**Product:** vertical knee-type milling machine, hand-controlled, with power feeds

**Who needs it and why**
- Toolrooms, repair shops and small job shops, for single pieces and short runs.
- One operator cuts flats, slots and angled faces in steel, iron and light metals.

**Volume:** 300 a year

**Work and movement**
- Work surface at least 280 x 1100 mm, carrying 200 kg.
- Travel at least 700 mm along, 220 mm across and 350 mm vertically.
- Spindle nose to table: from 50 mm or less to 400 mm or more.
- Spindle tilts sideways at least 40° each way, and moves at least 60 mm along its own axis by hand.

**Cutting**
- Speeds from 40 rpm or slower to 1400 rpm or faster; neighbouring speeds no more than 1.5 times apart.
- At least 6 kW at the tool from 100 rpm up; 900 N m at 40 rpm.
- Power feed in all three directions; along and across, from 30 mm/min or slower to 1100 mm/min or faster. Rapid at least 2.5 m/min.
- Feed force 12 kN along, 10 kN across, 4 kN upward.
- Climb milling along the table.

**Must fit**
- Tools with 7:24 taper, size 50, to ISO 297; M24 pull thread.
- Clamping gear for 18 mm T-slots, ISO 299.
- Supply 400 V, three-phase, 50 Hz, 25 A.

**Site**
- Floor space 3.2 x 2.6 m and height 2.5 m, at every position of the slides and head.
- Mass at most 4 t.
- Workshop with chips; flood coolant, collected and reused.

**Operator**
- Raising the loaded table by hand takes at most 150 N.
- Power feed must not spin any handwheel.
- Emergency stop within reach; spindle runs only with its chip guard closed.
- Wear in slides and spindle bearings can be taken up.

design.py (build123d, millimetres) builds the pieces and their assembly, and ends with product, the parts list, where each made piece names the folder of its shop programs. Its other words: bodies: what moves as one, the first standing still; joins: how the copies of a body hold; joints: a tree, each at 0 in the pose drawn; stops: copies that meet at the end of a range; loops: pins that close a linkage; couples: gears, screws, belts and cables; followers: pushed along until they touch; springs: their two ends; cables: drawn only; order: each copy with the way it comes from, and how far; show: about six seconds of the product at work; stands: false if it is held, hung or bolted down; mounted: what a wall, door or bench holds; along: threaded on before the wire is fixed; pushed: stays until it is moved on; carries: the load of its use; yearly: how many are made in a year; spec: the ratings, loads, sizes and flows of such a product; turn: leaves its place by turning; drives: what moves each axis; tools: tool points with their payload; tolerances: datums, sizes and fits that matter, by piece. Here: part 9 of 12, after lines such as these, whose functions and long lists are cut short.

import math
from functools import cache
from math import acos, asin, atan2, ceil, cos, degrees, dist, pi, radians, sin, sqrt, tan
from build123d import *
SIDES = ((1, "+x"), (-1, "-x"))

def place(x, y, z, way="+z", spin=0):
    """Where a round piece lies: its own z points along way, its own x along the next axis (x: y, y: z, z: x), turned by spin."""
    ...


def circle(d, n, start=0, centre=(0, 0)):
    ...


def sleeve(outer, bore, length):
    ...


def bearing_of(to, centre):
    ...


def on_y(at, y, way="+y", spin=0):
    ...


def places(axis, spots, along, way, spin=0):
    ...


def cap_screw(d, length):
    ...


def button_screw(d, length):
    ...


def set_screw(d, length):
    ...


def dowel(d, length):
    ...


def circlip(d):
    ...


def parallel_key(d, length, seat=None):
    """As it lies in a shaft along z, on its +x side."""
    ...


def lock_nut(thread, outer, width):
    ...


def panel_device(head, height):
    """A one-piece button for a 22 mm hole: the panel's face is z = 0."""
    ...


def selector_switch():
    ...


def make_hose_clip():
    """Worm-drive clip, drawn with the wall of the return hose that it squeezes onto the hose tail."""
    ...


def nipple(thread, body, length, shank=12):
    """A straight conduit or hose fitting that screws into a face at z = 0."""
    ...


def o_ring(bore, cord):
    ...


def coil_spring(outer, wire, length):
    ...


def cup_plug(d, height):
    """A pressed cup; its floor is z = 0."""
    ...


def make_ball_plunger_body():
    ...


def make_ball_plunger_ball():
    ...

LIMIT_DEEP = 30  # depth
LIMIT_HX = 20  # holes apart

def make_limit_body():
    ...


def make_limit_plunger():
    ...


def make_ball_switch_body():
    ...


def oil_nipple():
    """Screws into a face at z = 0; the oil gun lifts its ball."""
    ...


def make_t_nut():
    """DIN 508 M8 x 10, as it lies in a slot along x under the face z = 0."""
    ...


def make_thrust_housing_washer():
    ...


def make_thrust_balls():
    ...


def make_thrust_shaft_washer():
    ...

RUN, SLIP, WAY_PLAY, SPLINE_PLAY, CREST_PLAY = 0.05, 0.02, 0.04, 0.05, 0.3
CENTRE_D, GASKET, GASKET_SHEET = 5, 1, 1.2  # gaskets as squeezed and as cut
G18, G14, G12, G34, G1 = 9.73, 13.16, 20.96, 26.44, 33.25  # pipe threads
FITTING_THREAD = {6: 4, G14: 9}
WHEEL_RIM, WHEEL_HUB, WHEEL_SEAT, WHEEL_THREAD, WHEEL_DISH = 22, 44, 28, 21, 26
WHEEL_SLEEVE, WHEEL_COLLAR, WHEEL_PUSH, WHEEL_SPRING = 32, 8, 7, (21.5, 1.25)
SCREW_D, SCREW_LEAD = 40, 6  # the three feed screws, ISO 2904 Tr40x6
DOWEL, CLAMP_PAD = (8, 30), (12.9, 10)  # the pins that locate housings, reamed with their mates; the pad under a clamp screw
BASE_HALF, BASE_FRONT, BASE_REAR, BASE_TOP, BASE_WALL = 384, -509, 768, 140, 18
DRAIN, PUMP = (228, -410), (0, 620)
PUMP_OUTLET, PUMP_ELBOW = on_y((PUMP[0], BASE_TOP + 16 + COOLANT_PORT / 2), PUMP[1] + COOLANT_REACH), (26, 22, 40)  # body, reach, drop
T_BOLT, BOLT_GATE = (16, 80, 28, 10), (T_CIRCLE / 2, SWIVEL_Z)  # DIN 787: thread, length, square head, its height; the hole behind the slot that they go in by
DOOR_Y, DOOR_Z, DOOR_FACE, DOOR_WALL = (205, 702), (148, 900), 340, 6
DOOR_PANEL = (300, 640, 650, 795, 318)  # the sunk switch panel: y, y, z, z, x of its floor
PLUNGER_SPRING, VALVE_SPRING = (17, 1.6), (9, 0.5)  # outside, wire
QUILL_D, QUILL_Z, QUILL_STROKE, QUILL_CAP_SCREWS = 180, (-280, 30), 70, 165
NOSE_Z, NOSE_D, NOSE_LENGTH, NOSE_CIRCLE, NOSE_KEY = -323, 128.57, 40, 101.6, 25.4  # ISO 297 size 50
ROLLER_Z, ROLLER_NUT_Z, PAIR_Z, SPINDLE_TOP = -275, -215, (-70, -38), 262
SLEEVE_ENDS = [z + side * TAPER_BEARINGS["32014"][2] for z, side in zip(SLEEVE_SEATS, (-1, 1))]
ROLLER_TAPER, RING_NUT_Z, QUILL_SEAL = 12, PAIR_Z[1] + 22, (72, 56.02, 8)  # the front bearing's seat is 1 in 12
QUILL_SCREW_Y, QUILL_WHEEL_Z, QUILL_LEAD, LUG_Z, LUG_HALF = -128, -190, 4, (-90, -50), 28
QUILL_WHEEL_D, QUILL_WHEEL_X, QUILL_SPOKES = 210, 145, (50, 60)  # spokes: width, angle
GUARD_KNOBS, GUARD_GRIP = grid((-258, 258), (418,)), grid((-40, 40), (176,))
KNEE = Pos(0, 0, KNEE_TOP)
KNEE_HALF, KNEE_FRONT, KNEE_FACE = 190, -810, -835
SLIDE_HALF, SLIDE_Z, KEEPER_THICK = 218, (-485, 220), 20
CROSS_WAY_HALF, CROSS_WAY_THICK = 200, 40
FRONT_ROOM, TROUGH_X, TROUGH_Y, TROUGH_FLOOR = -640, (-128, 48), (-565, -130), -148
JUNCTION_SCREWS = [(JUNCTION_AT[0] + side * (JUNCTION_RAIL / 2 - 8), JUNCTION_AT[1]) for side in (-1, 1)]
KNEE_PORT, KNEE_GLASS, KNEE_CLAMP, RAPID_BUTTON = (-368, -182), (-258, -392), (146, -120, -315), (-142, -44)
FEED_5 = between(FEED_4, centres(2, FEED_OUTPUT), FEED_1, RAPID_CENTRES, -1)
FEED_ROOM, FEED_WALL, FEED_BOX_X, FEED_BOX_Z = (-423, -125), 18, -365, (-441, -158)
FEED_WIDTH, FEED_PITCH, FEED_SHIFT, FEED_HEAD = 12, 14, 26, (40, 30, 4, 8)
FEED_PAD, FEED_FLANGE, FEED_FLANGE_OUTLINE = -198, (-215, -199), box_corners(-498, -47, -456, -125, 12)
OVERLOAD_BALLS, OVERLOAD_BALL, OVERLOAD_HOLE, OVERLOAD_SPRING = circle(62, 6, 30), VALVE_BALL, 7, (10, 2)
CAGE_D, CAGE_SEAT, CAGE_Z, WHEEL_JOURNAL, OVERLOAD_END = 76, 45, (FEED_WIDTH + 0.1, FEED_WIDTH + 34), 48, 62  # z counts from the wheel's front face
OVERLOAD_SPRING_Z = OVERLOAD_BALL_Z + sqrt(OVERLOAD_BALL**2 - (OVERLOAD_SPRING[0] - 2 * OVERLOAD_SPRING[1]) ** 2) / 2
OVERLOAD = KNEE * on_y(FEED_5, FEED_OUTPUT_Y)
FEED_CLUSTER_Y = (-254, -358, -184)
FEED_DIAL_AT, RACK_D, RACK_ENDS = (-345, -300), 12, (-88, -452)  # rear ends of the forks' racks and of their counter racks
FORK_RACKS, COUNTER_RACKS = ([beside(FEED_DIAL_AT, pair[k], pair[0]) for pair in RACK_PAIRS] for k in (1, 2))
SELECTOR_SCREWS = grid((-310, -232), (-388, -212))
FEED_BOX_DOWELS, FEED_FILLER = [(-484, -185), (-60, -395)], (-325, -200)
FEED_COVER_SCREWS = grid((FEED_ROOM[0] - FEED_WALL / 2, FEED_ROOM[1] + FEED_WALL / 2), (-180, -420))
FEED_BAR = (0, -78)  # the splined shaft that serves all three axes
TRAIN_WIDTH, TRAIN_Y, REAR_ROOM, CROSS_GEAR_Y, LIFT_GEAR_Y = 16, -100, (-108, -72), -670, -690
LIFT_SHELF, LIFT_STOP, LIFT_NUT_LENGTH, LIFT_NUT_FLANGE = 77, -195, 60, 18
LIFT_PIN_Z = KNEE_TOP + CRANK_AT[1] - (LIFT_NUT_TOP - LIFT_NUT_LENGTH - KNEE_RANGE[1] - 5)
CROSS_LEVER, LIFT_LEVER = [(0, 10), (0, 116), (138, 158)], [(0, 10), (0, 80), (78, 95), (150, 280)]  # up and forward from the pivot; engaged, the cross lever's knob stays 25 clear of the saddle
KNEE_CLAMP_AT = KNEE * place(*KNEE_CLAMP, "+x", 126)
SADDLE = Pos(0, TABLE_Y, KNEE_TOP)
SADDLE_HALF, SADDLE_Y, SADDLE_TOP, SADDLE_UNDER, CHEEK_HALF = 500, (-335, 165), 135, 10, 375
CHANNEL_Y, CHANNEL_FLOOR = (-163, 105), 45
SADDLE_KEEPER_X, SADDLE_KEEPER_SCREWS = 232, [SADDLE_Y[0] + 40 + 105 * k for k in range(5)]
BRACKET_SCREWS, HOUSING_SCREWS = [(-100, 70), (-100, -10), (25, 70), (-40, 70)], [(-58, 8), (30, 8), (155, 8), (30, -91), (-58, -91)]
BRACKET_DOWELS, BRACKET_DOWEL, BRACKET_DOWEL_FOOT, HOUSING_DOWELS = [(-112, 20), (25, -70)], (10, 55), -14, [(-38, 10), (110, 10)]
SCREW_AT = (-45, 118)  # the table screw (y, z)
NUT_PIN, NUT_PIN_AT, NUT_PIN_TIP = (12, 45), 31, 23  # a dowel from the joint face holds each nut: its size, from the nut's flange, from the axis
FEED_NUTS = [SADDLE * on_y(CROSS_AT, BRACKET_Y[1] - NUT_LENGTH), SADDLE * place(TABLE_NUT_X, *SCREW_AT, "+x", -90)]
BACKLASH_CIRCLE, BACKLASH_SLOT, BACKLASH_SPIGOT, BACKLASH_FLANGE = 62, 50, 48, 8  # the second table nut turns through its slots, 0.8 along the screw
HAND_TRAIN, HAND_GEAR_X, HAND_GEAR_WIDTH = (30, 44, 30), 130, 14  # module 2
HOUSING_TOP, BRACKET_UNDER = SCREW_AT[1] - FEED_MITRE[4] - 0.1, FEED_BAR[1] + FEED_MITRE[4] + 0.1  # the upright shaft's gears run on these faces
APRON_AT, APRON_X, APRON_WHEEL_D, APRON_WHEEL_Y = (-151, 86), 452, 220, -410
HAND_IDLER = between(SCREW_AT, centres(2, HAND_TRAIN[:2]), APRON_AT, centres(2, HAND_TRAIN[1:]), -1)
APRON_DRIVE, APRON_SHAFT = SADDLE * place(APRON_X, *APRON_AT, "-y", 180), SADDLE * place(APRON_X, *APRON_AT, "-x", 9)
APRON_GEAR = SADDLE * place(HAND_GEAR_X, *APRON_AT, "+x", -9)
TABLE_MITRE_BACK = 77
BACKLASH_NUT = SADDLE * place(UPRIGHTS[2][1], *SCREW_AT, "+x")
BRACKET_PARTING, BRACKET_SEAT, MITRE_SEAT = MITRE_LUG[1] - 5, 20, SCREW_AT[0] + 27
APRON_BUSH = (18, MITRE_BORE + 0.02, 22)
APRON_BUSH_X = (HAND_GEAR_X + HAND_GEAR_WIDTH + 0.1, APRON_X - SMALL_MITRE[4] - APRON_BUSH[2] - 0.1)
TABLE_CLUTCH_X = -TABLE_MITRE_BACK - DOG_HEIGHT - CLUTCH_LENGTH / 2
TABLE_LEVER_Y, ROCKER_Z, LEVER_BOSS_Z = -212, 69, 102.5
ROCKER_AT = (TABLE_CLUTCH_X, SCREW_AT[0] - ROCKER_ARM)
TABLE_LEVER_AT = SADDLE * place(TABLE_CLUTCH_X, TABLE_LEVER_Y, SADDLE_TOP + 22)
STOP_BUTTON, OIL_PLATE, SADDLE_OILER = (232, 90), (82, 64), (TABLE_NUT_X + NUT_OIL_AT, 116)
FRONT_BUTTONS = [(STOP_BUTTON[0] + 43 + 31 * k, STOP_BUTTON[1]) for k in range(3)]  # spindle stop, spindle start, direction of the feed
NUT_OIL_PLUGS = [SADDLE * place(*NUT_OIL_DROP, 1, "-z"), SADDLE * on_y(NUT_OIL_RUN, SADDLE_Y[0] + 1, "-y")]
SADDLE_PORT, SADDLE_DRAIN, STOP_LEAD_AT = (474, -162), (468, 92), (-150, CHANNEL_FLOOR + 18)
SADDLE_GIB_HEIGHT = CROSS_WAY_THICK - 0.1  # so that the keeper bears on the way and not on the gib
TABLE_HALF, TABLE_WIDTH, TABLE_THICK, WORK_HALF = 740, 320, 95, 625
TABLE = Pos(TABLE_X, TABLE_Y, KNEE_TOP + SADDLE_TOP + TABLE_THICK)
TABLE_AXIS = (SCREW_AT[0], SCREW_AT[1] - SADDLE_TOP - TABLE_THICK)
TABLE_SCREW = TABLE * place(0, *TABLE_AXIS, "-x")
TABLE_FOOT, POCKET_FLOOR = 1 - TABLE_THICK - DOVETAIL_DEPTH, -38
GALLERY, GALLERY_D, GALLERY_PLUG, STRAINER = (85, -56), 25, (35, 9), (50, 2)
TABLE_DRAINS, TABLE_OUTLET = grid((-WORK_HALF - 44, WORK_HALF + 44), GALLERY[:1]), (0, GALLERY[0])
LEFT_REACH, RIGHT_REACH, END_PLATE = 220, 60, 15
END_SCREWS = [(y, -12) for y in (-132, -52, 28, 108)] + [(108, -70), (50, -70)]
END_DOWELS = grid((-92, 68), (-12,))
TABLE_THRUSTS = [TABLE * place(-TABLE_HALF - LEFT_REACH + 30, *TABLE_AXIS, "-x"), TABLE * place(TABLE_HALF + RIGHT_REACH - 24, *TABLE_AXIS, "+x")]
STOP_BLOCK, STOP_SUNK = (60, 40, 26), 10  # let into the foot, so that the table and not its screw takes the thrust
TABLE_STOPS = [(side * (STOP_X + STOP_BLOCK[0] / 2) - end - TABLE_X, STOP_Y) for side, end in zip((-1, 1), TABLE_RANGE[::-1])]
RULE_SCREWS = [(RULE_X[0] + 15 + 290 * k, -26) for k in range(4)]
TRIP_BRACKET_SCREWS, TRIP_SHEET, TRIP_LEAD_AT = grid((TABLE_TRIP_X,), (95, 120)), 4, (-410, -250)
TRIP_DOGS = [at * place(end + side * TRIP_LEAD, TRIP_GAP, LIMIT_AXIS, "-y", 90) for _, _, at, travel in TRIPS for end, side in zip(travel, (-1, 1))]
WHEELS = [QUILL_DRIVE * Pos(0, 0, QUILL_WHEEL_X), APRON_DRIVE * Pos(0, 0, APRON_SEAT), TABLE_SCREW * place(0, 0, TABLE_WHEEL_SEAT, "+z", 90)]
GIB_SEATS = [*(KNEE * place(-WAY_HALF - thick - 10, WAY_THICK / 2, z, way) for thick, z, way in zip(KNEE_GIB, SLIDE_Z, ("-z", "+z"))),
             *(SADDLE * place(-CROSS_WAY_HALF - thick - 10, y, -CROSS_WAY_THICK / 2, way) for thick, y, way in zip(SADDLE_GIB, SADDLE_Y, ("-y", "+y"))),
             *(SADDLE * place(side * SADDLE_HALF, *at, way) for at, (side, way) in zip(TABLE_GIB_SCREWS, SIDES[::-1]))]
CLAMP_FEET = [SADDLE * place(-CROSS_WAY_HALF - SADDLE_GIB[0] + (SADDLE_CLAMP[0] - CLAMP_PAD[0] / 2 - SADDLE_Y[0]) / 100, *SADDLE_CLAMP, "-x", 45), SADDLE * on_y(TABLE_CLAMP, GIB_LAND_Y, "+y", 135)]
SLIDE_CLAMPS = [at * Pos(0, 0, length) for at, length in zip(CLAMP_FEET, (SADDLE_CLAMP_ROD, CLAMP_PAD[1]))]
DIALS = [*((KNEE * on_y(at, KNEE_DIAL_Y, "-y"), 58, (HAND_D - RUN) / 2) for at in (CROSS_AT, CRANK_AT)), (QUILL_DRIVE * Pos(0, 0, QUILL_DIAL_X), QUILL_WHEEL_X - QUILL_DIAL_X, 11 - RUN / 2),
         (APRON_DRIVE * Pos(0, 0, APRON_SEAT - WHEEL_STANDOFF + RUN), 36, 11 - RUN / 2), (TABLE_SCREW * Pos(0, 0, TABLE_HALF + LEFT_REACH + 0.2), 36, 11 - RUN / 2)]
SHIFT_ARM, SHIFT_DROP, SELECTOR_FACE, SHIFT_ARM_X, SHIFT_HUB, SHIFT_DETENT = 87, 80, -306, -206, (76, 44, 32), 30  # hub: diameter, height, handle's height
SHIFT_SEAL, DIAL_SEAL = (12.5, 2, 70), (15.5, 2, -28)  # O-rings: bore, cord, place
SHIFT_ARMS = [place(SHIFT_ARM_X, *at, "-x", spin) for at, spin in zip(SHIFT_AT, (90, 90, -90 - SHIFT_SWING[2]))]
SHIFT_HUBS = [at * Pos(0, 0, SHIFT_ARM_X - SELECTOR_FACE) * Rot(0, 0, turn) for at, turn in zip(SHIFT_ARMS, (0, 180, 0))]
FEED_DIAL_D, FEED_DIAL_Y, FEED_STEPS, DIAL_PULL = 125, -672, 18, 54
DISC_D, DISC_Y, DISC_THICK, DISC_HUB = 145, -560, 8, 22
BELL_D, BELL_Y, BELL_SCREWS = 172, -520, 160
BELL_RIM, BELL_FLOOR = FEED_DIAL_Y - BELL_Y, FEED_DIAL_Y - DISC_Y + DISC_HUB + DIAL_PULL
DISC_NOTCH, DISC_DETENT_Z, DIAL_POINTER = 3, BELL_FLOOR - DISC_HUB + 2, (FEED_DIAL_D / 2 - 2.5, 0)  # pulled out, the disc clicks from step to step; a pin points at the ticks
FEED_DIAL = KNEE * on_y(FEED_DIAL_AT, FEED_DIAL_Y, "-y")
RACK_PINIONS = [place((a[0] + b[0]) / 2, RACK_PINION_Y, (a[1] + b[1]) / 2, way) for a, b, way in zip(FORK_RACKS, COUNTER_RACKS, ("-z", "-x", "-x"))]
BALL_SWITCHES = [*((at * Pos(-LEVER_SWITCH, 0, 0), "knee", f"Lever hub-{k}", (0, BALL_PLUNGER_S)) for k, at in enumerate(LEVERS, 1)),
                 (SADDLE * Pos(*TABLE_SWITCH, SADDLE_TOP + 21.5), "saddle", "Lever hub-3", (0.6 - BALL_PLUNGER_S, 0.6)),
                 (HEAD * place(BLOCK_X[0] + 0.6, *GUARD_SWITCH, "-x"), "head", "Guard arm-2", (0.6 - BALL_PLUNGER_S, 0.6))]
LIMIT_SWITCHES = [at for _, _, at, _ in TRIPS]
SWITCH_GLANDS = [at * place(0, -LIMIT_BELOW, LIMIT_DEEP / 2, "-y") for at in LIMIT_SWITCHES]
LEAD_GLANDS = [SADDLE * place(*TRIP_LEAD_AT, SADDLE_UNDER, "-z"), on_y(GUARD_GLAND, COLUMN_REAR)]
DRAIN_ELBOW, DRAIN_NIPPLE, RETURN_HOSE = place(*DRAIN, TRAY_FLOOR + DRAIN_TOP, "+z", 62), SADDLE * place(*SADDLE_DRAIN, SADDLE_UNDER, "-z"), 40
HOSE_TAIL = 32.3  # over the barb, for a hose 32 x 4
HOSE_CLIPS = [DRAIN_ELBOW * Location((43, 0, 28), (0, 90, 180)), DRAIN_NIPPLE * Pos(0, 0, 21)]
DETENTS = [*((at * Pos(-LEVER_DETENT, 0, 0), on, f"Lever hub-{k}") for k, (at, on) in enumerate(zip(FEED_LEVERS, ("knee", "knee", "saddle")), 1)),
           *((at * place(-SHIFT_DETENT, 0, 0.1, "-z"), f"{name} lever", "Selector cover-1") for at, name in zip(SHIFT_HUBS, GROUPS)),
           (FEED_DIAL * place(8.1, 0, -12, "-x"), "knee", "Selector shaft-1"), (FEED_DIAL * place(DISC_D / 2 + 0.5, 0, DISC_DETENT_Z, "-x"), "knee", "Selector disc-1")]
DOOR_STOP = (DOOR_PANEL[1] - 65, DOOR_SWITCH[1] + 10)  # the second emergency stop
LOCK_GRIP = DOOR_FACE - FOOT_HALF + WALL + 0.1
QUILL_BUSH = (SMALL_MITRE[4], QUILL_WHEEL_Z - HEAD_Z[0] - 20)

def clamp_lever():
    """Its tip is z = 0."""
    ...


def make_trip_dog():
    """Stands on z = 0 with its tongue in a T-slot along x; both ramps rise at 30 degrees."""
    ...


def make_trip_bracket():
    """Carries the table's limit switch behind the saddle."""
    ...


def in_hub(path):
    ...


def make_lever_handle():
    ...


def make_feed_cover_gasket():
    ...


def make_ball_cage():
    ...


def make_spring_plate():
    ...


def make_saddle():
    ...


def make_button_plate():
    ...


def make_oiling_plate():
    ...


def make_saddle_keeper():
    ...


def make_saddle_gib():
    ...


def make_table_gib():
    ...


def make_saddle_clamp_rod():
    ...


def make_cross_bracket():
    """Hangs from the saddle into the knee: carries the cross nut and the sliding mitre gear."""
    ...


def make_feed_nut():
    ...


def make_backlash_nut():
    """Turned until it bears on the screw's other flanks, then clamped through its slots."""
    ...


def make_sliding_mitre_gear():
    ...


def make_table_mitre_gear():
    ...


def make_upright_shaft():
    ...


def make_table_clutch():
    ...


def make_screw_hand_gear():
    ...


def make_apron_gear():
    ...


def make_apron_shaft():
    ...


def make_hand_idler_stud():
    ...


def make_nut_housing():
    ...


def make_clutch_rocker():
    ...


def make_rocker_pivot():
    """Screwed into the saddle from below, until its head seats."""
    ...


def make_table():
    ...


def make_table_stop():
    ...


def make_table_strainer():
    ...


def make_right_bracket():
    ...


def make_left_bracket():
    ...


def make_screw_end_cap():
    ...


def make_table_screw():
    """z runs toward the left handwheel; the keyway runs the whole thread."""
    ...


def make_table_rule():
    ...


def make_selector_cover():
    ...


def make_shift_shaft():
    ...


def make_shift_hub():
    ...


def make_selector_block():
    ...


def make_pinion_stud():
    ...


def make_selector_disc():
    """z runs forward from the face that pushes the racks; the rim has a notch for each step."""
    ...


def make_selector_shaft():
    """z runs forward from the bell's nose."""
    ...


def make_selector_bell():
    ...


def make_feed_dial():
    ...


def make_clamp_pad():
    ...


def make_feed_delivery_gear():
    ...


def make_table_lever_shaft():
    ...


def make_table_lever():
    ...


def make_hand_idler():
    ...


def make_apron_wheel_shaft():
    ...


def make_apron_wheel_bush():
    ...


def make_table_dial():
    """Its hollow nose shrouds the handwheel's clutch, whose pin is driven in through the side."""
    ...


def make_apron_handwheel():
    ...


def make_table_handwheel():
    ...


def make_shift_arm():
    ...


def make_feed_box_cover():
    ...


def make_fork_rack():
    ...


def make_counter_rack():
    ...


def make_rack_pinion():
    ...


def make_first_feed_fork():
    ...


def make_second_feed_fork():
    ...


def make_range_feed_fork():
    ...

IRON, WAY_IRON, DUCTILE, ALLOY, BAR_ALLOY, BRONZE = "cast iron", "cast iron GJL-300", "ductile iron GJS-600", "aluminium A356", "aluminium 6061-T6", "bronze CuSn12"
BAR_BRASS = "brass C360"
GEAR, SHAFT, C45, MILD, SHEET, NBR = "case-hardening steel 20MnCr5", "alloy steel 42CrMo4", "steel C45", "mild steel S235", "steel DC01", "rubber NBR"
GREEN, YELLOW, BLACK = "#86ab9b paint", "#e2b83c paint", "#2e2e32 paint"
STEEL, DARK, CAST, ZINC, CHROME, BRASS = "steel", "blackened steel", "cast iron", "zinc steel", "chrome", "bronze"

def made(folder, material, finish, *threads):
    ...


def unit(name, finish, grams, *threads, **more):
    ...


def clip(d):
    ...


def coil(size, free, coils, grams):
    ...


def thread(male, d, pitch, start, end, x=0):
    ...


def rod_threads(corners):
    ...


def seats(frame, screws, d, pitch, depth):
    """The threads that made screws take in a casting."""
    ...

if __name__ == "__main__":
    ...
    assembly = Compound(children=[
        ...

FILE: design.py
        OVERLOAD * make_ball_cage(),  # Ball cage-1
        OVERLOAD * Pos(0, 0, sum(CAGE_Z) / 2) * parallel_key(22, 20, CAGE_SEAT),  # Key 6x20-2
        *[OVERLOAD * at * coil_spring(*OVERLOAD_SPRING, CAGE_Z[1] - OVERLOAD_SPRING_Z) for at in places("z", OVERLOAD_BALLS, OVERLOAD_SPRING_Z, "+z")],  # Overload spring
        OVERLOAD * Pos(0, 0, CAGE_Z[1]) * make_spring_plate(),  # Spring plate-1
        OVERLOAD * Pos(0, 0, CAGE_Z[1] + 4) * lock_nut(CAGE_SEAT, 65, 10),  # Overload nut-1
        KNEE * on_y(FEED_5, TRAIN_Y) * make_feed_delivery_gear(),  # Feed delivery gear-1
        SADDLE * make_saddle(),  # Saddle-1
        *[at * piece for piece in [make_saddle_keeper()] for at in [SADDLE * place(side * SADDLE_KEEPER_X, sum(SADDLE_Y) / 2, -CROSS_WAY_THICK - WAY_PLAY - KEEPER_THICK, "+z", 90 - 90 * side) for side in (-1, 1)]],  # Saddle keeper
        SADDLE * Pos(-CROSS_WAY_HALF, 0, -SADDLE_GIB_HEIGHT) * make_saddle_gib(),  # Saddle gib-1
        SADDLE * make_table_gib(),  # Table gib-1
        SADDLE * make_cross_bracket(),  # Cross bracket-1
        *[SADDLE * at * cap_screw(12, 40) for at in places("z", BRACKET_SCREWS, BRACKET_SEAT, "+z")],  # Cap screw M12x40
        *[at * piece for piece in [make_feed_nut()] for at in FEED_NUTS],  # Feed nut
        *[at * place(NUT_PIN_TIP, 0, NUT_PIN_AT, "+x") * dowel(*NUT_PIN) for at in FEED_NUTS],  # Dowel 12x45
        BACKLASH_NUT * make_backlash_nut(),  # Backlash nut-1
        *[BACKLASH_NUT * at * cap_screw(6, 20) for at in places("z", circle(BACKLASH_CIRCLE, 4, 45), BACKLASH_FLANGE, "+z")],  # Cap screw M6x20
        SADDLE * on_y(FEED_BAR, SCREW_AT[0]) * make_sliding_mitre_gear(),  # Sliding mitre gear-1
        SADDLE * Pos(0, SCREW_AT[0], 0) * make_upright_shaft(),  # Upright shaft-1
        SADDLE * make_nut_housing(),  # Nut housing-1
        *[SADDLE * at * cap_screw(12, 40) for at in places("z", HOUSING_SCREWS, HOUSING_TOP, "+z")],  # Cap screw M12x40
        SADDLE * place(0, *SCREW_AT, "-x") * make_table_mitre_gear(),  # Table mitre gear-1
        SADDLE * place(5 - TABLE_MITRE_BACK, *SCREW_AT, "-x") * circlip(54),  # Table mitre circlip-1
        SADDLE * place(TABLE_CLUTCH_X, *SCREW_AT, "+x") * make_table_clutch(),  # Table clutch-1
        SADDLE * Pos(*ROCKER_AT, ROCKER_Z) * make_clutch_rocker(),  # Clutch rocker-1
        SADDLE * Pos(*ROCKER_AT, 0) * make_rocker_pivot(),  # Rocker pivot-1
        SADDLE * Pos(TABLE_CLUTCH_X, SCREW_AT[0], ROCKER_Z) * dowel(12, 22),  # Crank pin
        TABLE_LEVER_AT * make_table_lever_shaft(),  # Table lever shaft-1
        TABLE_LEVER_AT * make_table_lever(),  # Table lever-1
        SADDLE * place(HAND_GEAR_X, *SCREW_AT, "+x") * make_screw_hand_gear(),  # Screw hand gear-1
        SADDLE * place(HAND_GEAR_X, *HAND_IDLER, "+x") * make_hand_idler(),  # Hand idler-1
        SADDLE * place(HAND_GEAR_X, *HAND_IDLER, "+x") * make_hand_idler_stud(),  # Hand idler stud-1
        APRON_GEAR * make_apron_gear(),  # Apron gear-1
        APRON_SHAFT * make_apron_shaft(),  # Apron shaft-1
        *[SADDLE * place(x, *APRON_AT, "+x") * sleeve(*APRON_BUSH) for x in APRON_BUSH_X],  # Apron bush
        APRON_DRIVE * make_apron_wheel_shaft(),  # Apron wheel shaft-1
        APRON_DRIVE * make_apron_wheel_bush(),  # Apron wheel bush-1
        *[at * piece for piece in [make_table_dial()] for at in [at for at, _, _ in DIALS[3:]]],  # Table dial
        *[at * set_screw(6, 12) for at in [at * place(-r - 12, 0, 0.8 * length, "-x") for at, length, r in DIALS]],  # Dial screw
        WHEELS[1] * make_apron_handwheel(),  # Apron handwheel-1
        SADDLE * Pos(0, SADDLE_Y[0], 0) * make_button_plate(),  # Button plate-1
        SADDLE * Pos(0, SADDLE_Y[0], 0) * make_oiling_plate(),  # Oiling plate-1
        SADDLE * on_y(SADDLE_OILER, SADDLE_Y[0], "-y") * oil_nipple(),  # Saddle oiler-1
        *[at * set_screw(6, 6) for at in NUT_OIL_PLUGS],  # Set screw M6x6
        SADDLE * on_y(STOP_BUTTON, SADDLE_Y[0] - 2, "-y") * panel_device(52, 46),  # Emergency stop-1
        place(-DOOR_PANEL[4], *DOOR_STOP, "-x") * panel_device(52, 46),  # Emergency stop-2
        place(DOOR_WALL - DOOR_PANEL[4], *DOOR_STOP, "+x") * lock_nut(22, 30, 6),  # Panel nut-9
        *[SADDLE * at * lock_nut(22, 30, 6) for at in places("y", FRONT_BUTTONS, SADDLE_Y[0], "+y")],  # Panel nut
        *[SADDLE * at * panel_device(26, 14) for at in places("y", FRONT_BUTTONS[:2], SADDLE_Y[0] - 2, "-y")],  # Push button
        SADDLE * on_y(FRONT_BUTTONS[2], SADDLE_Y[0] - 2, "-y") * selector_switch(),  # Feed direction switch-1
        CLAMP_FEET[0] * make_saddle_clamp_rod(),  # Saddle clamp rod-1
        CLAMP_FEET[1] * make_clamp_pad(),  # Clamp pad-2
        *[at * clamp_lever() for at in SLIDE_CLAMPS],  # Clamp lever
        SADDLE * place(*SADDLE_PORT, SADDLE_UNDER, "-z") * nipple(20, 26, 70),  # Saddle conduit fitting-1
        DRAIN_NIPPLE * nipple(G1, HOSE_TAIL, 30),  # Drain nipple-1
        *[at * piece for piece in [make_hose_clip()] for at in HOSE_CLIPS],  # Hose clip
        TABLE * make_table(),  # Table-1
        TABLE * Pos(0, -TABLE_WIDTH / 2, 0) * make_table_rule(),  # Table rule-1
        *[TABLE * at * button_screw(5, 10) for at in places("y", RULE_SCREWS, -TABLE_WIDTH / 2 - 2, "-y")],  # Plate screw
        *[KNEE * at * button_screw(5, 10) for at in places("x", JUNCTION_SCREWS, KNEE_HALF + 1, "+x")],  # Plate screw
        *[TABLE * Pos(*at, TABLE_FOOT + STOP_SUNK - STOP_BLOCK[2]) * piece for piece in [make_table_stop()] for at in TABLE_STOPS],  # Table stop
        *[TABLE * Pos(*at, POCKET_FLOOR - STRAINER[1]) * piece for piece in [make_table_strainer()] for at in TABLE_DRAINS],  # Table strainer
        *[TABLE * place(side * (TABLE_HALF - GALLERY_PLUG[1]), *GALLERY, way) * cup_plug(GALLERY_PLUG[0], 7) for side, way in SIDES],  # Cup plug 35
        *[TABLE * at * dowel(*DOWEL) for side, way in SIDES for at in places("x", END_DOWELS, side * (TABLE_HALF - END_PLATE), way)],  # Dowel 8x30
        *[SADDLE * at * dowel(*BRACKET_DOWEL) for at in places("z", BRACKET_DOWELS, BRACKET_DOWEL_FOOT, "+z")],  # Dowel 10x55
        *[SADDLE * at * dowel(*DOWEL) for at in places("z", HOUSING_DOWELS, CHANNEL_FLOOR - DOWEL[1] / 2 + 1, "+z")],  # Dowel 8x30
        *[KNEE * at * dowel(*DOWEL) for at in places("x", FEED_BOX_DOWELS, FEED_FLANGE[0], "+x")],  # Dowel 8x30
        *[TABLE * at * cap_screw(12, 40) for at in places("z", TABLE_STOPS, TABLE_FOOT + STOP_SUNK - STOP_BLOCK[2] / 2, "-z")],  # Cap screw M12x40
        TABLE * Pos(-TABLE_HALF, 0, 0) * make_left_bracket(),  # Left bracket-1
        TABLE * Pos(TABLE_HALF, 0, 0) * make_right_bracket(),  # Right bracket-1
        *[at * cap_screw(8, 25) for at in [TABLE * p for side, way in SIDES for p in places("x", END_SCREWS, side * (TABLE_HALF + 8), way)]],  # Cap screw M8x25
        TABLE_SCREW * make_table_screw(),  # Table screw-1
        TABLE_THRUSTS[0] * make_thrust_housing_washer(),  # Bearing 51206 housing washer-4
        TABLE_THRUSTS[0] * make_thrust_shaft_washer(),  # Bearing 51206 shaft washer-4
        TABLE_THRUSTS[0] * make_thrust_balls(),  # Bearing 51206 balls-4
        TABLE_THRUSTS[1] * make_thrust_housing_washer(),  # Bearing 51206 housing washer-5
        TABLE_THRUSTS[1] * make_thrust_shaft_washer(),  # Bearing 51206 shaft washer-5
        TABLE_THRUSTS[1] * make_thrust_balls(),  # Bearing 51206 balls-5
        TABLE * place(TABLE_HALF + RIGHT_REACH, *TABLE_AXIS, "+x") * make_screw_end_cap(),  # Screw end cap-1
        *[TABLE * at * button_screw(5, 20) for at in places("x", circle(66, 3, 90, TABLE_AXIS), TABLE_HALF + RIGHT_REACH + 12, "+x")],  # Button screw M5x20
        WHEELS[2] * make_table_handwheel(),  # Table handwheel-1
        *[at * piece for piece in [make_trip_dog()] for at in TRIP_DOGS],  # Trip dog
        *[at * piece for piece in [make_t_nut()] for at in TRIP_DOGS],  # Dog nut
        *[at * Pos(0, 0, 5) * cap_screw(8, 20) for at in TRIP_DOGS],  # Cap screw M8x20
        SADDLE * make_trip_bracket(),  # Trip bracket-1
        *[SADDLE * at * cap_screw(6, 20) for at in places("y", TRIP_BRACKET_SCREWS, SADDLE_Y[1] + TRIP_SHEET, "+y")],  # Cap screw M6x20
        *[at * piece for piece in [make_limit_body()] for at in LIMIT_SWITCHES],  # Limit switch
        *[at * piece for piece in [make_limit_plunger()] for at in LIMIT_SWITCHES],  # Limit plunger
        *[at * Pos(side * LIMIT_HX / 2, 0, LIMIT_DEEP) * cap_screw(4, 40) for at in LIMIT_SWITCHES for side in (-1, 1)],  # Switch screw
        *[at * nipple(20, 22, 20, 8) for at in SWITCH_GLANDS],  # Switch gland
        *[at * nipple(12, 15, 20) for at in LEAD_GLANDS],  # Lead gland
        *[at * piece for piece in [make_ball_switch_body()] for at, *_ in BALL_SWITCHES],  # Ball switch
        *[at * piece for piece in [make_ball_plunger_ball()] for at in [at * Pos(0, 0, travel[0]) for at, *_, travel in BALL_SWITCHES]],  # Switch ball
        Location() * make_selector_cover(),  # Selector cover-1
        *[at * piece for piece in [make_shift_shaft()] for at in SHIFT_ARMS],  # Shift shaft
        *[at * Pos(0, 0, SHIFT_SEAL[2]) * o_ring(*SHIFT_SEAL[:2]) for at in SHIFT_ARMS],  # Shift seal
        *[at * piece for piece in [make_shift_arm()] for at in SHIFT_ARMS],  # Shift arm
        *[at * piece for piece in [make_shift_hub()] for at in SHIFT_HUBS],  # Shift hub
        *[at * dowel(6, 50) for at in [at * place(0, -25, SHIFT_HUB[2], "+y") for at in SHIFT_HUBS]],  # Dowel 6x50
        *[at * piece for piece in [make_lever_handle()] for at in [KNEE_CLAMP_AT * place(4, 0, KNEE_HALF - KNEE_CLAMP[0] + 16, "+x"), *(at * place(9, 0, SHIFT_HUB[2], "+x") for at in SHIFT_HUBS)]],  # Lever handle
        *[at * piece for piece in [make_ball_plunger_body()] for at in [at for at, _, _ in DETENTS]],  # Detent body
        *[at * piece for piece in [make_ball_plunger_ball()] for at in [at for at, _, _ in DETENTS]],  # Detent ball
        KNEE * place(FEED_BOX_X - GASKET, 0, 0, "+x") * make_feed_cover_gasket(),  # Feed cover gasket-1
        KNEE * place(FEED_BOX_X - GASKET - 8, 0, 0, "+x") * make_feed_box_cover(),  # Feed box cover-1
        *[KNEE * at * cap_screw(8, 20) for at in places("x", FEED_COVER_SCREWS, FEED_BOX_X - GASKET - 8, "-x")],  # Cap screw M8x20
        KNEE * make_selector_block(),  # Selector block-1
        *[KNEE * at * cap_screw(8, 25) for at in places("y", SELECTOR_SCREWS, FEED_ROOM[0] - FEED_WALL - 12, "-y")],  # Cap screw M8x25
        FEED_DIAL * make_selector_bell(),  # Selector bell-1
        FEED_DIAL * Pos(0, 0, DIAL_SEAL[2]) * o_ring(*DIAL_SEAL[:2]),  # Dial seal-1
        *[KNEE * at * button_screw(5, 20) for at in places("y", circle(BELL_SCREWS, 4, 45, FEED_DIAL_AT), BELL_Y + 12, "+y")],  # Button screw M5x20
        *[at * piece for piece in [make_fork_rack()] for at in [KNEE * on_y(a, 0, "+y", bearing_of(b, a)) for a, b in zip(FORK_RACKS, COUNTER_RACKS)]],  # Fork rack
        *[at * piece for piece in [make_counter_rack()] for at in [KNEE * on_y(b, 0, "+y", bearing_of(a, b)) for a, b in zip(FORK_RACKS, COUNTER_RACKS)]],  # Counter rack
        *[at * piece for piece in [make_rack_pinion()] for at in [KNEE * at * Pos(0, 0, -4) for at in RACK_PINIONS]],  # Rack pinion
        *[KNEE * at * piece for piece in [make_pinion_stud()] for at in RACK_PINIONS],  # Pinion stud
        KNEE * on_y(FEED_DIAL_AT, DISC_Y, "-y") * make_selector_disc(),  # Selector disc-1
        FEED_DIAL * make_selector_shaft(),  # Selector shaft-1
        FEED_DIAL * make_feed_dial(),  # Feed dial-1
        *[at * dowel(5, 30) for at in [FEED_DIAL * place(-15, 0, z, "+x") for z in (FEED_DIAL_Y - DISC_Y + DISC_HUB - 7, 46)]],  # Dowel 5x30
        FEED_DIAL * Pos(*DIAL_POINTER, BELL_FLOOR + 4.5) * dowel(5, 30),  # Dowel 5x30-12
        KNEE * make_first_feed_fork(),  # First feed fork-1
        KNEE * make_second_feed_fork(),  # Second feed fork-1
        KNEE * make_range_feed_fork(),  # Range feed fork-1
        *[at * set_screw(6, 6) for at in [KNEE * place(x - RACK_D / 2 - 5.985, y - FEED_HEAD[2] - FEED_HEAD[3] / 2, z, "-x") for (x, z), y in zip(FORK_RACKS, FEED_CLUSTER_Y)]],  # Set screw M6x6
    ])

product = {
    "name": "Vertical knee-type milling machine",
    "yearly": 300,
    "pieces": {
        "Base": made("base", IRON, GREEN),
        "Core plug": unit("cup plug DIN 443 60", ZINC, 50, material="steel"),
        "Drain cap": made("drain_cap", IRON, BLACK),
        "Drain elbow": unit("hose elbow G1 x 32", "brass", 180, thread(True, G1, 2.309, 0, -12)),
        "Hose clip": unit("worm-drive hose clip DIN 3017, 32 to 50 x 12", ZINC, 25, material="steel"),
        "Coolant pump": unit("coolant immersion pump 25 L/min, 120 deep, 90 W, 400 V", "grey paint", 3800,
                             *seats(place(*PUMP, BASE_TOP, "+z", 90), [PUMP_OUTLET], G34, 1.814, 15), material="cast iron and aluminium"),
        "Pump elbow": unit("hose elbow G3/4 x 13", "brass", 130, thread(True, G34, 1.814, 0, -12)),
        "Cap screw M6x20": {"bought": "ISO4762 M6x20"},
        "Column": made("column", WAY_IRON, GREEN),
        "Column bolt": {"bought": "ISO4017 M20x60", "finish": GREEN},
        "Column lid": made("column_lid", IRON, GREEN),
        "Lid gasket": made("lid_gasket", NBR, "black rubber"),
        "Set screw M10x10": {"bought": "ISO4026 M10x10"},
        "Cover gasket": made("cover_gasket", NBR, "black rubber"),
        "Hatch grommet": unit("grommet NBR, hole 25, bore 19, panel 2", "black rubber", 5, material=NBR),
        "Door seal": unit("self-adhesive foam strip EPDM 6 x 3", "black foam", 10, material="foam"),
        "Earth terminal": unit("ring terminal DIN 46234 6 - 6", ZINC, 3, material="copper"),
        "Oil filler": unit("filler breather G3/4", "zinc steel", 120, thread(True, G34, 1.814, 0, -12)),
        "Drain plug": unit("screw plug DIN 908 G3/4", "blackened steel", 70, thread(True, G34, 1.814, 0, -12)),
        "Cable gland": unit("cable gland with strain relief M25 x 1.5, for 13 to 17", "zinc steel", 80, thread(True, 25, 1.5, 0, -12)),
        "Side cover": made("side_cover", IRON, GREEN),
        "Pump hatch": made("pump_hatch", SHEET, GREEN),
        "Right door": made("right_door", ALLOY, GREEN),
        "Left door": made("left_door", ALLOY, GREEN),
        "Hinge block": made("hinge_block", MILD, GREEN),
        "Dowel 10x55": {"bought": "ISO2338 10x55"},
        "Door lock": unit("quarter-turn cam lock 22 mm, knob with key cylinder", "chrome", 60, thread(True, 22, 1, 0, -18), material="steel"),
        "Door lock cam": unit("quarter-turn cam lock 22 mm, knob with key cylinder", "chrome", 90, thread(False, 6, 1, -LOCK_GRIP, 15 - LOCK_GRIP), material="steel"),
        "Main switch": unit("rotary cam switch 32 A 400 V, 0-1, 3-pole, lockable isolator", "black plastic", 220, thread(True, 22, 1, 0, 10)),
        "Main switch knob": unit("lockable knob with front ring 64, M22", "black plastic", 40, thread(False, 22, 1, 0, 12)),
        "Lock tongue": made("lock_tongue", MILD, ZINC),
        "Cap screw M6x12": {"bought": "ISO4762 M6x12"},
        "Panel nut": unit("ring nut M22 x 1, 30 x 6", "zinc steel", 14, thread(False, 22, 1, 0, 6)),
        "Push button": unit("industrial push button 22 mm, 24 V, 1 NO 1 NC", "black plastic", 45, thread(True, 22, 1, 0, -18)),
        "Switchgear panel": made("switchgear_panel", SHEET, ZINC),
        "Mounting rail": unit("DIN rail 35 x 7.5, 360 long", "zinc steel", 120),
        "Rail screw": {"bought": "ISO7380 M5x4"},
        "Motor breaker": unit("motor protection circuit breaker 3-pole 400 V, thermal and magnetic trip", "light grey plastic", 350),
        "Control breaker": unit("circuit breaker 2-pole C4 400 V", "light grey plastic", 230),
        "Control supply": unit("rail power supply 400 V to 24 V 5 A 120 W", "grey plastic", 600),
        "Safety relay": unit("two-channel emergency stop safety relay 24 V, 3 NO", "yellow plastic", 200),
        "Terminal row": unit("rail terminals 4 mm2, row of 30 with earth terminals", "grey plastic", 330),
        "Contactor": unit("contactor 3-pole 25 A with auxiliary contacts, coil 24 V DC", "dark grey plastic", 530),
        "Relay module": unit("rail module of four interface relays, coils 24 V 9 mA with diodes, changeover contacts 6 A", "dark grey plastic", 150),
        "Brake module": unit("DC injection brake module 400 V 25 A", "grey plastic", 700),
        "Input shaft": made("input_shaft", SHAFT, STEEL),
        "Input pinion": made("input_pinion", GEAR, STEEL),
        "Second shaft": made("second_shaft", SHAFT, STEEL),
        "Input wheel": made("input_wheel", GEAR, STEEL),
        "Third shaft": made("third_shaft", SHAFT, STEEL),
        "Fourth shaft": made("fourth_shaft", GEAR, STEEL),
        "Output shaft": made("output_shaft", SHAFT, STEEL),
        "Cluster hub": made("cluster_hub", SHAFT, STEEL),
        "Cluster key": unit("parallel key DIN 6885 A 8 x 7 x 50", "steel", 21),
        "Circlip 48": clip(48),
        "Speed gear 29": made("speed_gear_29", GEAR, STEEL),
        "Speed wheel 55": made("speed_wheel_55", GEAR, STEEL),
        "Speed gear 34": made("speed_gear_34", GEAR, STEEL),
        "Speed wheel 50": made("speed_wheel_50", GEAR, STEEL),
        "Speed gear 24": made("speed_gear_24", GEAR, STEEL),
        "Speed wheel 60": made("speed_wheel_60", GEAR, STEEL),
        "Speed gear 27": made("speed_gear_27", GEAR, STEEL),
        "Speed wheel 37": made("speed_wheel_37", GEAR, STEEL),
        "Speed gear 38": made("speed_gear_38", GEAR, STEEL),
        "Speed wheel 26": made("speed_wheel_26", GEAR, STEEL),
        "Speed gear 18": made("speed_gear_18", GEAR, STEEL),
        "Speed wheel 46": made("speed_wheel_46", GEAR, STEEL),
        "Range wheel 72": made("range_wheel_72", GEAR, STEEL),
        "Range gear 60": made("range_gear_60", GEAR, STEEL),
        "Range wheel 30": made("range_wheel_30", GEAR, STEEL),
        "Range hub": made("range_hub", SHAFT, STEEL),
        "Range circlip": clip(78),
        "Circlip 52": clip(52),
        "Circlip 95": unit("light shaft circlip (snap ring) SW 95 x 2.5", DARK, 19, material="spring steel", flexible=True),
        "Circlip 34": clip(34),
        "Bearing 6305 outer ring": {"bought": "BEARING 6305"},
        "Bearing 6305 inner ring": {"bought": "BEARING 6305"},
        "Bearing 6211 outer ring": {"bought": "BEARING 6211"},
        "Bearing 6211 inner ring": {"bought": "BEARING 6211"},
        "Bearing 6311 outer ring": {"bought": "BEARING 6311"},
        "Bearing 6311 inner ring": {"bought": "BEARING 6311"},
        "Bearing 6208 outer ring": {"bought": "BEARING 6208"},
        "Bearing 6208 inner ring": {"bought": "BEARING 6208"},
        "Shaft plug": made("shaft_plug", C45, DARK),
        "Rear shaft plug": made("rear_shaft_plug", C45, DARK),
        "Input seal": unit("shaft seal 25 x 47 x 7 NBR", "black rubber", 15),
        "Output bevel": made("output_bevel", GEAR, STEEL),
        "Bevel washer": made("bevel_washer", C45, DARK),
        "Swivel ring gear": made("swivel_ring_gear", C45, STEEL),
        "Cap screw M10x25": {"bought": "ISO4762 M10x25", "finish": DARK},

        "Coupling key": unit("parallel key DIN 6885 A 8 x 7 x 36", "steel", 15),
        "Coupling gearbox hub": unit("jaw coupling 38, 80 x 114, bores 25 and 38, 325 N m", "steel", 1300),
        "Coupling spider": unit("jaw coupling 38, 80 x 114, bores 25 and 38, 325 N m", "red plastic", 60),
        "Coupling motor hub": unit("jaw coupling 38, 80 x 114, bores 25 and 38, 325 N m", "steel", 1100),
        "Main motor housing": unit("IEC induction motor 132M B5, 7.5 kW, 1450 rpm, 400/690 V", "#76858f paint", 40480, material="aluminium"),
        "Main motor cowl": unit("IEC induction motor 132M B5, 7.5 kW, 1450 rpm, 400/690 V", YELLOW, 1380, material="steel"),
        "Main motor shaft": unit("IEC induction motor 132M B5, 7.5 kW, 1450 rpm, 400/690 V", "steel", 4140),
        "Motor screw": {"bought": "ISO4017 M12x30"},
        "Speed fork rod": made("speed_fork_rod", C45, STEEL),
        "Range fork rod": made("range_fork_rod", C45, STEEL),
        "Speed fork": made("speed_fork", IRON, CAST),
        "Range fork": made("range_fork", IRON, CAST),
        "Column eccentric": made("column_eccentric", GEAR, STEEL),
        "Knee eccentric": made("knee_eccentric", GEAR, STEEL),
        "Oil pump body": made("oil_pump_body", IRON, CAST),
        "Oil pump screw": {"bought": "ISO4762 M6x80"},
        "Oil plunger": made("oil_plunger", GEAR, STEEL),
        "Plunger spring": coil(PLUNGER_SPRING, 38, 5.5, 6),
        "Steel ball": unit("ball DIN 5401 10 G20", STEEL, 4, material="bearing steel 100Cr6"),
        "Suction spring": coil(VALVE_SPRING, 40, 12.5, 0.6),
        "Delivery spring": coil(VALVE_SPRING, 26, 5.5, 0.3),
        "Set screw M6x6": {"bought": "ISO4026 M6x6"},
        "Oil strainer": unit("suction strainer G1/8", "brass", 10, thread(True, G18, 0.907, 0, -6)),
        "Oil elbow": unit("swivel elbow G1/4 for tube 6", "brass", 28, thread(True, G14, 1.337, 0, -FITTING_THREAD[G14])),
        "Oil rail": made("oil_rail", MILD, STEEL),
        "Oil rail fitting": unit("straight fitting M6 for tube 6", "brass", 12, thread(True, 6, 1, 0, -FITTING_THREAD[6])),
        "Head": made("head", IRON, GREEN),
        "Swivel bolt": unit("T-slot bolt DIN 787 M16 x 18 x 80, 8.8", DARK, 185, thread(True, T_BOLT[0], 2, -25, -T_BOLT[1]), material="steel"),
        "Swivel washer": {"bought": "ISO7089 M16", "finish": GREEN},
        "Swivel nut": {"bought": "ISO4032 M16", "finish": GREEN},
        "Ball oiler": unit("press-in ball oiler DIN 3410 F, 10 x 12", "blackened steel", 5),
        "Swivel pinion": made("swivel_pinion", C45, STEEL),
        "Bevel carrier": made("bevel_carrier", DUCTILE, CAST),
        "Head fitting ring": made("head_fitting_ring", C45, STEEL),
        "Head oil jet": made("head_oil_jet", BAR_BRASS, BRASS),
        "Grease nipple": unit("grease nipple DIN 71412 A M6", ZINC, 3, thread(True, 6, 1, 0, -5.5), material="steel"),
        "Quill seal": unit("shaft seal 56 x 72 x 8 NBR", "black rubber", 22),
        "Cap screw M12x40": {"bought": "ISO4762 M12x40"},
        "Head shaft": made("head_shaft", SHAFT, STEEL),
        "Head bevel": made("head_bevel", GEAR, STEEL),
        "Head gear": made("head_gear", GEAR, STEEL),
        "Bearing 33206 outer ring": unit("tapered roller bearing 33206, 30 x 62 x 25, 64 kN", STEEL, 130, material="bearing steel 100Cr6"),
        "Bearing 33206 inner ring": unit("tapered roller bearing 33206, 30 x 62 x 25, 64 kN", STEEL, 230, material="bearing steel 100Cr6"),
        "Carrier circlip": unit("bore circlip DIN 472 62 x 2", DARK, 11, material="spring steel", flexible=True),
        "Index pin": made("index_pin", C45, DARK),
        "Sleeve housing": made("sleeve_housing", IRON, GREEN),
        "Drive sleeve": made("drive_sleeve", GEAR, STEEL, thread(True, 70, 2, SLEEVE_ENDS[1], SLEEVE_ENDS[1] + 20)),
        "Bearing 32014 outer ring": unit("tapered roller bearing 32014, 70 x 110 x 25, 101 kN", STEEL, 260, material="bearing steel 100Cr6"),
        "Bearing 32014 inner ring": unit("tapered roller bearing 32014, 70 x 110 x 25, 101 kN", STEEL, 580, material="bearing steel 100Cr6"),
        "Sleeve nut": unit("slotted lock nut M70 x 2, 82 x 18", "blackened steel", 190, thread(False, 70, 2, 0, 18)),
        "Head cap": made("head_cap", IRON, GREEN),
        "Head cap screw": {"bought": "ISO4762 M8x35"},
        "Quill": made("quill", C45, STEEL, thread(False, 130, 2, PAIR_Z[1] + 24, QUILL_Z[1])),
        "Quill cap": made("quill_cap", C45, DARK),
        "Quill ring nut": made("quill_ring_nut", C45, DARK, thread(True, 130, 2, 8, QUILL_Z[1] - RING_NUT_Z)),
        "Spindle": made("spindle", GEAR, STEEL, thread(True, 100, 2, ROLLER_NUT_Z, ROLLER_NUT_Z + 24), thread(True, 80, 2, PAIR_Z[1] + 22, PAIR_Z[1] + 42)),
        "Drive key": made("drive_key", C45, DARK),
        "Drawbar": made("drawbar", SHAFT, DARK, thread(True, 24, 3, NOSE_Z + 90, NOSE_Z + 150)),
        "Front fitting ring": made("front_fitting_ring", C45, STEEL),
        "Bearing NN3020 outer ring": unit("cylindrical roller bearing NN3020 K, bore 1:12, 100 x 150 x 37, 151 kN", STEEL, 924, material="bearing steel 100Cr6"),
        "Bearing NN3020 inner ring": unit("cylindrical roller bearing NN3020 K, bore 1:12, 100 x 150 x 37, 151 kN", STEEL, 1276, material="bearing steel 100Cr6"),
        "Roller bearing spacer": made("roller_bearing_spacer", C45, STEEL),
        "Roller bearing nut": unit("precision lock nut M100 x 2, 130 x 22, radial screws", "blackened steel", 880, thread(False, 100, 2, 0, 22)),
        "Bearing 7016 outer ring": unit("angular contact bearing 7016, 80 x 125 x 22, 15 deg, P4", STEEL, 387, material="bearing steel 100Cr6"),
        "Bearing 7016 inner ring": unit("angular contact bearing 7016, 80 x 125 x 22, 15 deg, P4", STEEL, 473, material="bearing steel 100Cr6"),
        "Inner fitting ring": made("inner_fitting_ring", C45, STEEL),
        "Outer fitting ring": made("outer_fitting_ring", C45, STEEL),
        "Thrust nut": unit("precision lock nut M80 x 2, 105 x 18, axial locking screws, pin holes in the face", "blackened steel", 480, thread(False, 80, 2, 0, 18)),
        "Quill nut": made("quill_nut", BRONZE, BRASS, {"male": False, "d": 20, "pitch": QUILL_LEAD, "from": [0, QUILL_SCREW_Y, LUG_Z[0]], "to": [0, QUILL_SCREW_Y, LUG_Z[1]]}),
        "Quill nut screw": {"bought": "ISO4762 M8x70"},
        "Quill pointer": made("quill_pointer", C45, STEEL),
        "Quill screw": made("quill_screw", C45, STEEL, thread(True, 20, QUILL_LEAD, QUILL_WHEEL_Z - LUG_Z[1] + 2, -20), thread(True, 12, 1.75, QUILL_BUSH[1] + 3, QUILL_BUSH[1] + 18)),
        "Quill screw bush": made("quill_screw_bush", BRONZE, BRASS),
        "Lock nut M12": {"bought": "ISO7040 M12", "finish": DARK},
        "Small mitre gear": made("small_mitre_gear", GEAR, STEEL),
        "Gear pin": unit("slotted spring pin ISO 8752 4 x 26, free diameter 4.5", DARK, 1.6, material="spring steel"),
        "Quill wheel shaft": made("quill_wheel_shaft", C45, STEEL, thread(True, 12, 1.75, QUILL_WHEEL_X + WHEEL_SEAT + 2.5, QUILL_WHEEL_X + WHEEL_SEAT + WHEEL_THREAD)),
        "Quill wheel bush": made("quill_wheel_bush", IRON, GREEN),
        "Quill dial": made("quill_dial", C45, STEEL),
        "Quill handwheel": made("quill_handwheel", IRON, YELLOW),
        "Key 6x20": unit("parallel key DIN 6885 A 6 x 6 x 20", "steel", 5),
        "Wheel sleeve": made("wheel_sleeve", BRONZE, BRASS),
        "Dowel 6x40": {"bought": "ISO2338 6x40"},
        "Wheel spring": coil(WHEEL_SPRING, 36, 3, 3),
        "Wheel washer": unit("hardened thick washer 13 x 28 x 4", DARK, 15, material="steel"),
        "Wheel handle": made("wheel_handle", C45, CHROME, thread(True, 10, 1.5, -14, -2.5)),
        "Clamp pad": made("clamp_pad", BRONZE, BRASS),
        "Clamp lever": unit("clamping lever M16 x 36, 108 long", "black paint", 330, thread(True, 16, 2, 4, 36), material="steel"),
        "Head plug": unit("grease port cap G3/4", "blackened steel", 90, thread(True, G34, 1.814, 0, -12)),
        "Quill scale": made("quill_scale", SHEET, BLACK),
        "Data plate": made("data_plate", SHEET, BLACK),
        "Plate screw": {"bought": "ISO7380 M5x10"},
        "Coolant nipple": unit("hose fitting G1/4 x 10", "brass", 35, thread(True, G14, 1.337, 0, -12)),
        "Coolant valve body": unit("angle plug valve G1/4 with tube fitting 10", "chrome", 110, thread(True, G14, 1.337, 0, -12), material="steel"),
        "Coolant valve plug": unit("angle plug valve G1/4 with tube fitting 10", "black plastic", 40),
        "Coolant nozzle": made("coolant_nozzle", "copper", CHROME),
        "Guard block": made("guard_block", MILD, DARK),
        "Cap screw M10x40": {"bought": "ISO4762 M10x40", "finish": DARK},
        "Guard arm": made("guard_arm", MILD, DARK),
        "Arm pivot bolt": {"bought": "ISO4017 M10x55", "finish": DARK},
        "Arm tip bolt": {"bought": "ISO4017 M10x30", "finish": DARK},
        "Arm disc spring": unit("disc spring DIN 2093 A 20 x 10.2 x 1.1, free height 1.55, 1530 N", "blackened steel", 2),
        "Arm nut": {"bought": "ISO7040 M10"},
        "Guard lug": made("guard_lug", MILD, GREEN),
        "Guard bar": made("guard_bar", MILD, GREEN),
        "Guard": made("guard", SHEET, GREEN),
        "Guard window": made("guard_window", "PC", "clear"),
        "Guard knob": unit("knurled knob 32 with stud M8 x 10", "black plastic", 20, thread(True, 8, 1.25, 0, -10)),
        "Guard grip": unit("bow handle 80, M5 inserts", "black plastic", 30, *[thread(False, 5, 0.8, 0, 12, x) for x, _ in GUARD_GRIP]),
        "Pedestal": made("pedestal", IRON, GREEN),
        "Pedestal screw": {"bought": "ISO4762 M12x120", "finish": GREEN},
        "Lifting nut": made("lifting_nut", BRONZE, BRASS, thread(False, SCREW_D, SCREW_LEAD, -LIFT_NUT_LENGTH, 0)),
        "Lifting screw": made("lifting_screw", C45, STEEL, thread(True, SCREW_D, SCREW_LEAD, LIFT_SHELF + 36, LIFT_PIN_Z + 11)),
        "Bearing 51206 housing washer": unit("thrust ball bearing 51206, 30 x 52 x 16", STEEL, 48.1, material="bearing steel 100Cr6"),
        "Bearing 51206 shaft washer": unit("thrust ball bearing 51206, 30 x 52 x 16", STEEL, 49.4, material="bearing steel 100Cr6"),
        "Bearing 51206 balls": unit("thrust ball bearing 51206, 30 x 52 x 16", STEEL, 32.5, material="bearing steel 100Cr6"),
        "Knee": made("knee", WAY_IRON, GREEN, *seats(KNEE, GIB_SEATS[:2], 10, 1.5, 32), *seats(KNEE, [KNEE_CLAMP_AT * Pos(0, 0, KNEE_HALF - KNEE_CLAMP[0])], 20, 2.5, 30)),
        "Knee keeper": made("knee_keeper", IRON, GREEN),
        "Keeper screw": {"bought": "ISO4017 M12x40"},
        "Knee gib": made("knee_gib", IRON, CAST),
        "Knee wiper": unit("way wiper 18 x 7, NBR lip on steel strip, cut to 96", "blackened steel", 30),
        "Saddle wiper": unit("way wiper 18 x 7, NBR lip on steel strip, cut to 400", "blackened steel", 125),
        "Gib screw": made("gib_screw", C45, DARK, thread(True, 10, 1.5, -30, -3)),
        "Knee face cover": made("knee_face_cover", IRON, GREEN),
        "Rapid button": unit("mushroom push button 22 mm, momentary, 24 V, 1 NO 1 NC", "dark grey plastic", 60, thread(True, 22, 1, 0, -18)),
        "Junction rail": unit("DIN rail 35 x 7.5, 230 long", "zinc steel", 55),
        "Wiring cover": made("wiring_cover", IRON, GREEN),
        "Wiring cover screw": {"bought": "ISO4762 M6x70", "finish": GREEN},
        "Oil glass": unit("oil sight glass G3/4, bezel 56", "blackened steel", 110, thread(True, G34, 1.814, 0, -12)),
        "Conduit elbow": unit("conduit elbow M25 x 1.5", "black paint", 140, thread(True, 25, 1.5, 0, -12), material="steel"),
        "Knee clamp screw": made("knee_clamp_screw", C45, STEEL, thread(True, 20, 2.5, 10, KNEE_HALF - KNEE_CLAMP[0] - 2)),
        "Knee clamp rod": made("knee_clamp_rod", BRONZE, BRASS),
        "Screw bush": unit("sintered bronze bush 30 x 38 x 20", "bronze", 58),
        "Bush 25": unit("sintered bronze bush 25 x 32 x 25", "bronze", 53),
        "Face bush": made("face_bush", BRONZE, BRASS),
        "Feed bar bush": unit("sintered bronze bush 20 x 28 x 20", "bronze", 41),
        "Feed bar": made("feed_bar", SHAFT, STEEL),
        "Feed bar wheel": made("feed_bar_wheel", GEAR, STEEL),
        "Cross feed pinion": made("cross_feed_pinion", GEAR, STEEL),
        "Lifting pinion": made("lifting_pinion", GEAR, STEEL),
        "Circlip 25": clip(25),
        "Feed idler": made("feed_idler", GEAR, STEEL),
        "Idler stud": made("idler_stud", BRONZE, BRASS),
        "Cross screw": made("cross_screw", C45, STEEL, thread(True, SCREW_D, SCREW_LEAD, TROUGH_Y[0] + 40, TROUGH_Y[1] + 5), thread(True, 30, 1.5, FRONT_ROOM - 13, FRONT_ROOM + 3)),
        "Screw lock nut": unit("precision lock nut M30 x 1.5, 45 x 12, axial locking screws", "blackened steel", 75, thread(False, 30, 1.5, 0, 12)),
        "Cross clutch gear": made("cross_clutch_gear", GEAR, STEEL),
        "Crank shaft": made("crank_shaft", SHAFT, STEEL),
        "Lifting clutch gear": made("lifting_clutch_gear", GEAR, STEEL),
        "Axis clutch": made("axis_clutch", GEAR, STEEL),
        "Feed mitre gear": made("feed_mitre_gear", GEAR, STEEL),
        "Lifting bevel wheel": made("lifting_bevel_wheel", GEAR, STEEL),
        "Lifting bevel pinion": made("lifting_bevel_pinion", GEAR, STEEL),
        "Knee dial": made("knee_dial", C45, STEEL),
        "Crank dog": made("crank_dog", C45, DARK),
        "Dowel 6x50": {"bought": "ISO2338 6x50"},
        "Cross lever shaft": made("cross_lever_shaft", C45, STEEL),
        "Lifting lever shaft": made("lifting_lever_shaft", C45, STEEL),
        "Lever hub": made("lever_hub", C45, STEEL, {"male": False, "d": 12, "pitch": 1.75, "from": [0, -20, 8.5], "to": [0, -10, 8.5]}),
        "Dowel 5x30": {"bought": "ISO2338 5x30"},
        "Lever stop pin": {"bought": "ISO2338 6x16"},
        "Clutch crank": made("clutch_crank", C45, DARK),
        "Crank pin": {"bought": "ISO2338 12x22"},
        "Cross lever": made("cross_lever", MILD, STEEL, *rod_threads(in_hub(CROSS_LEVER))),
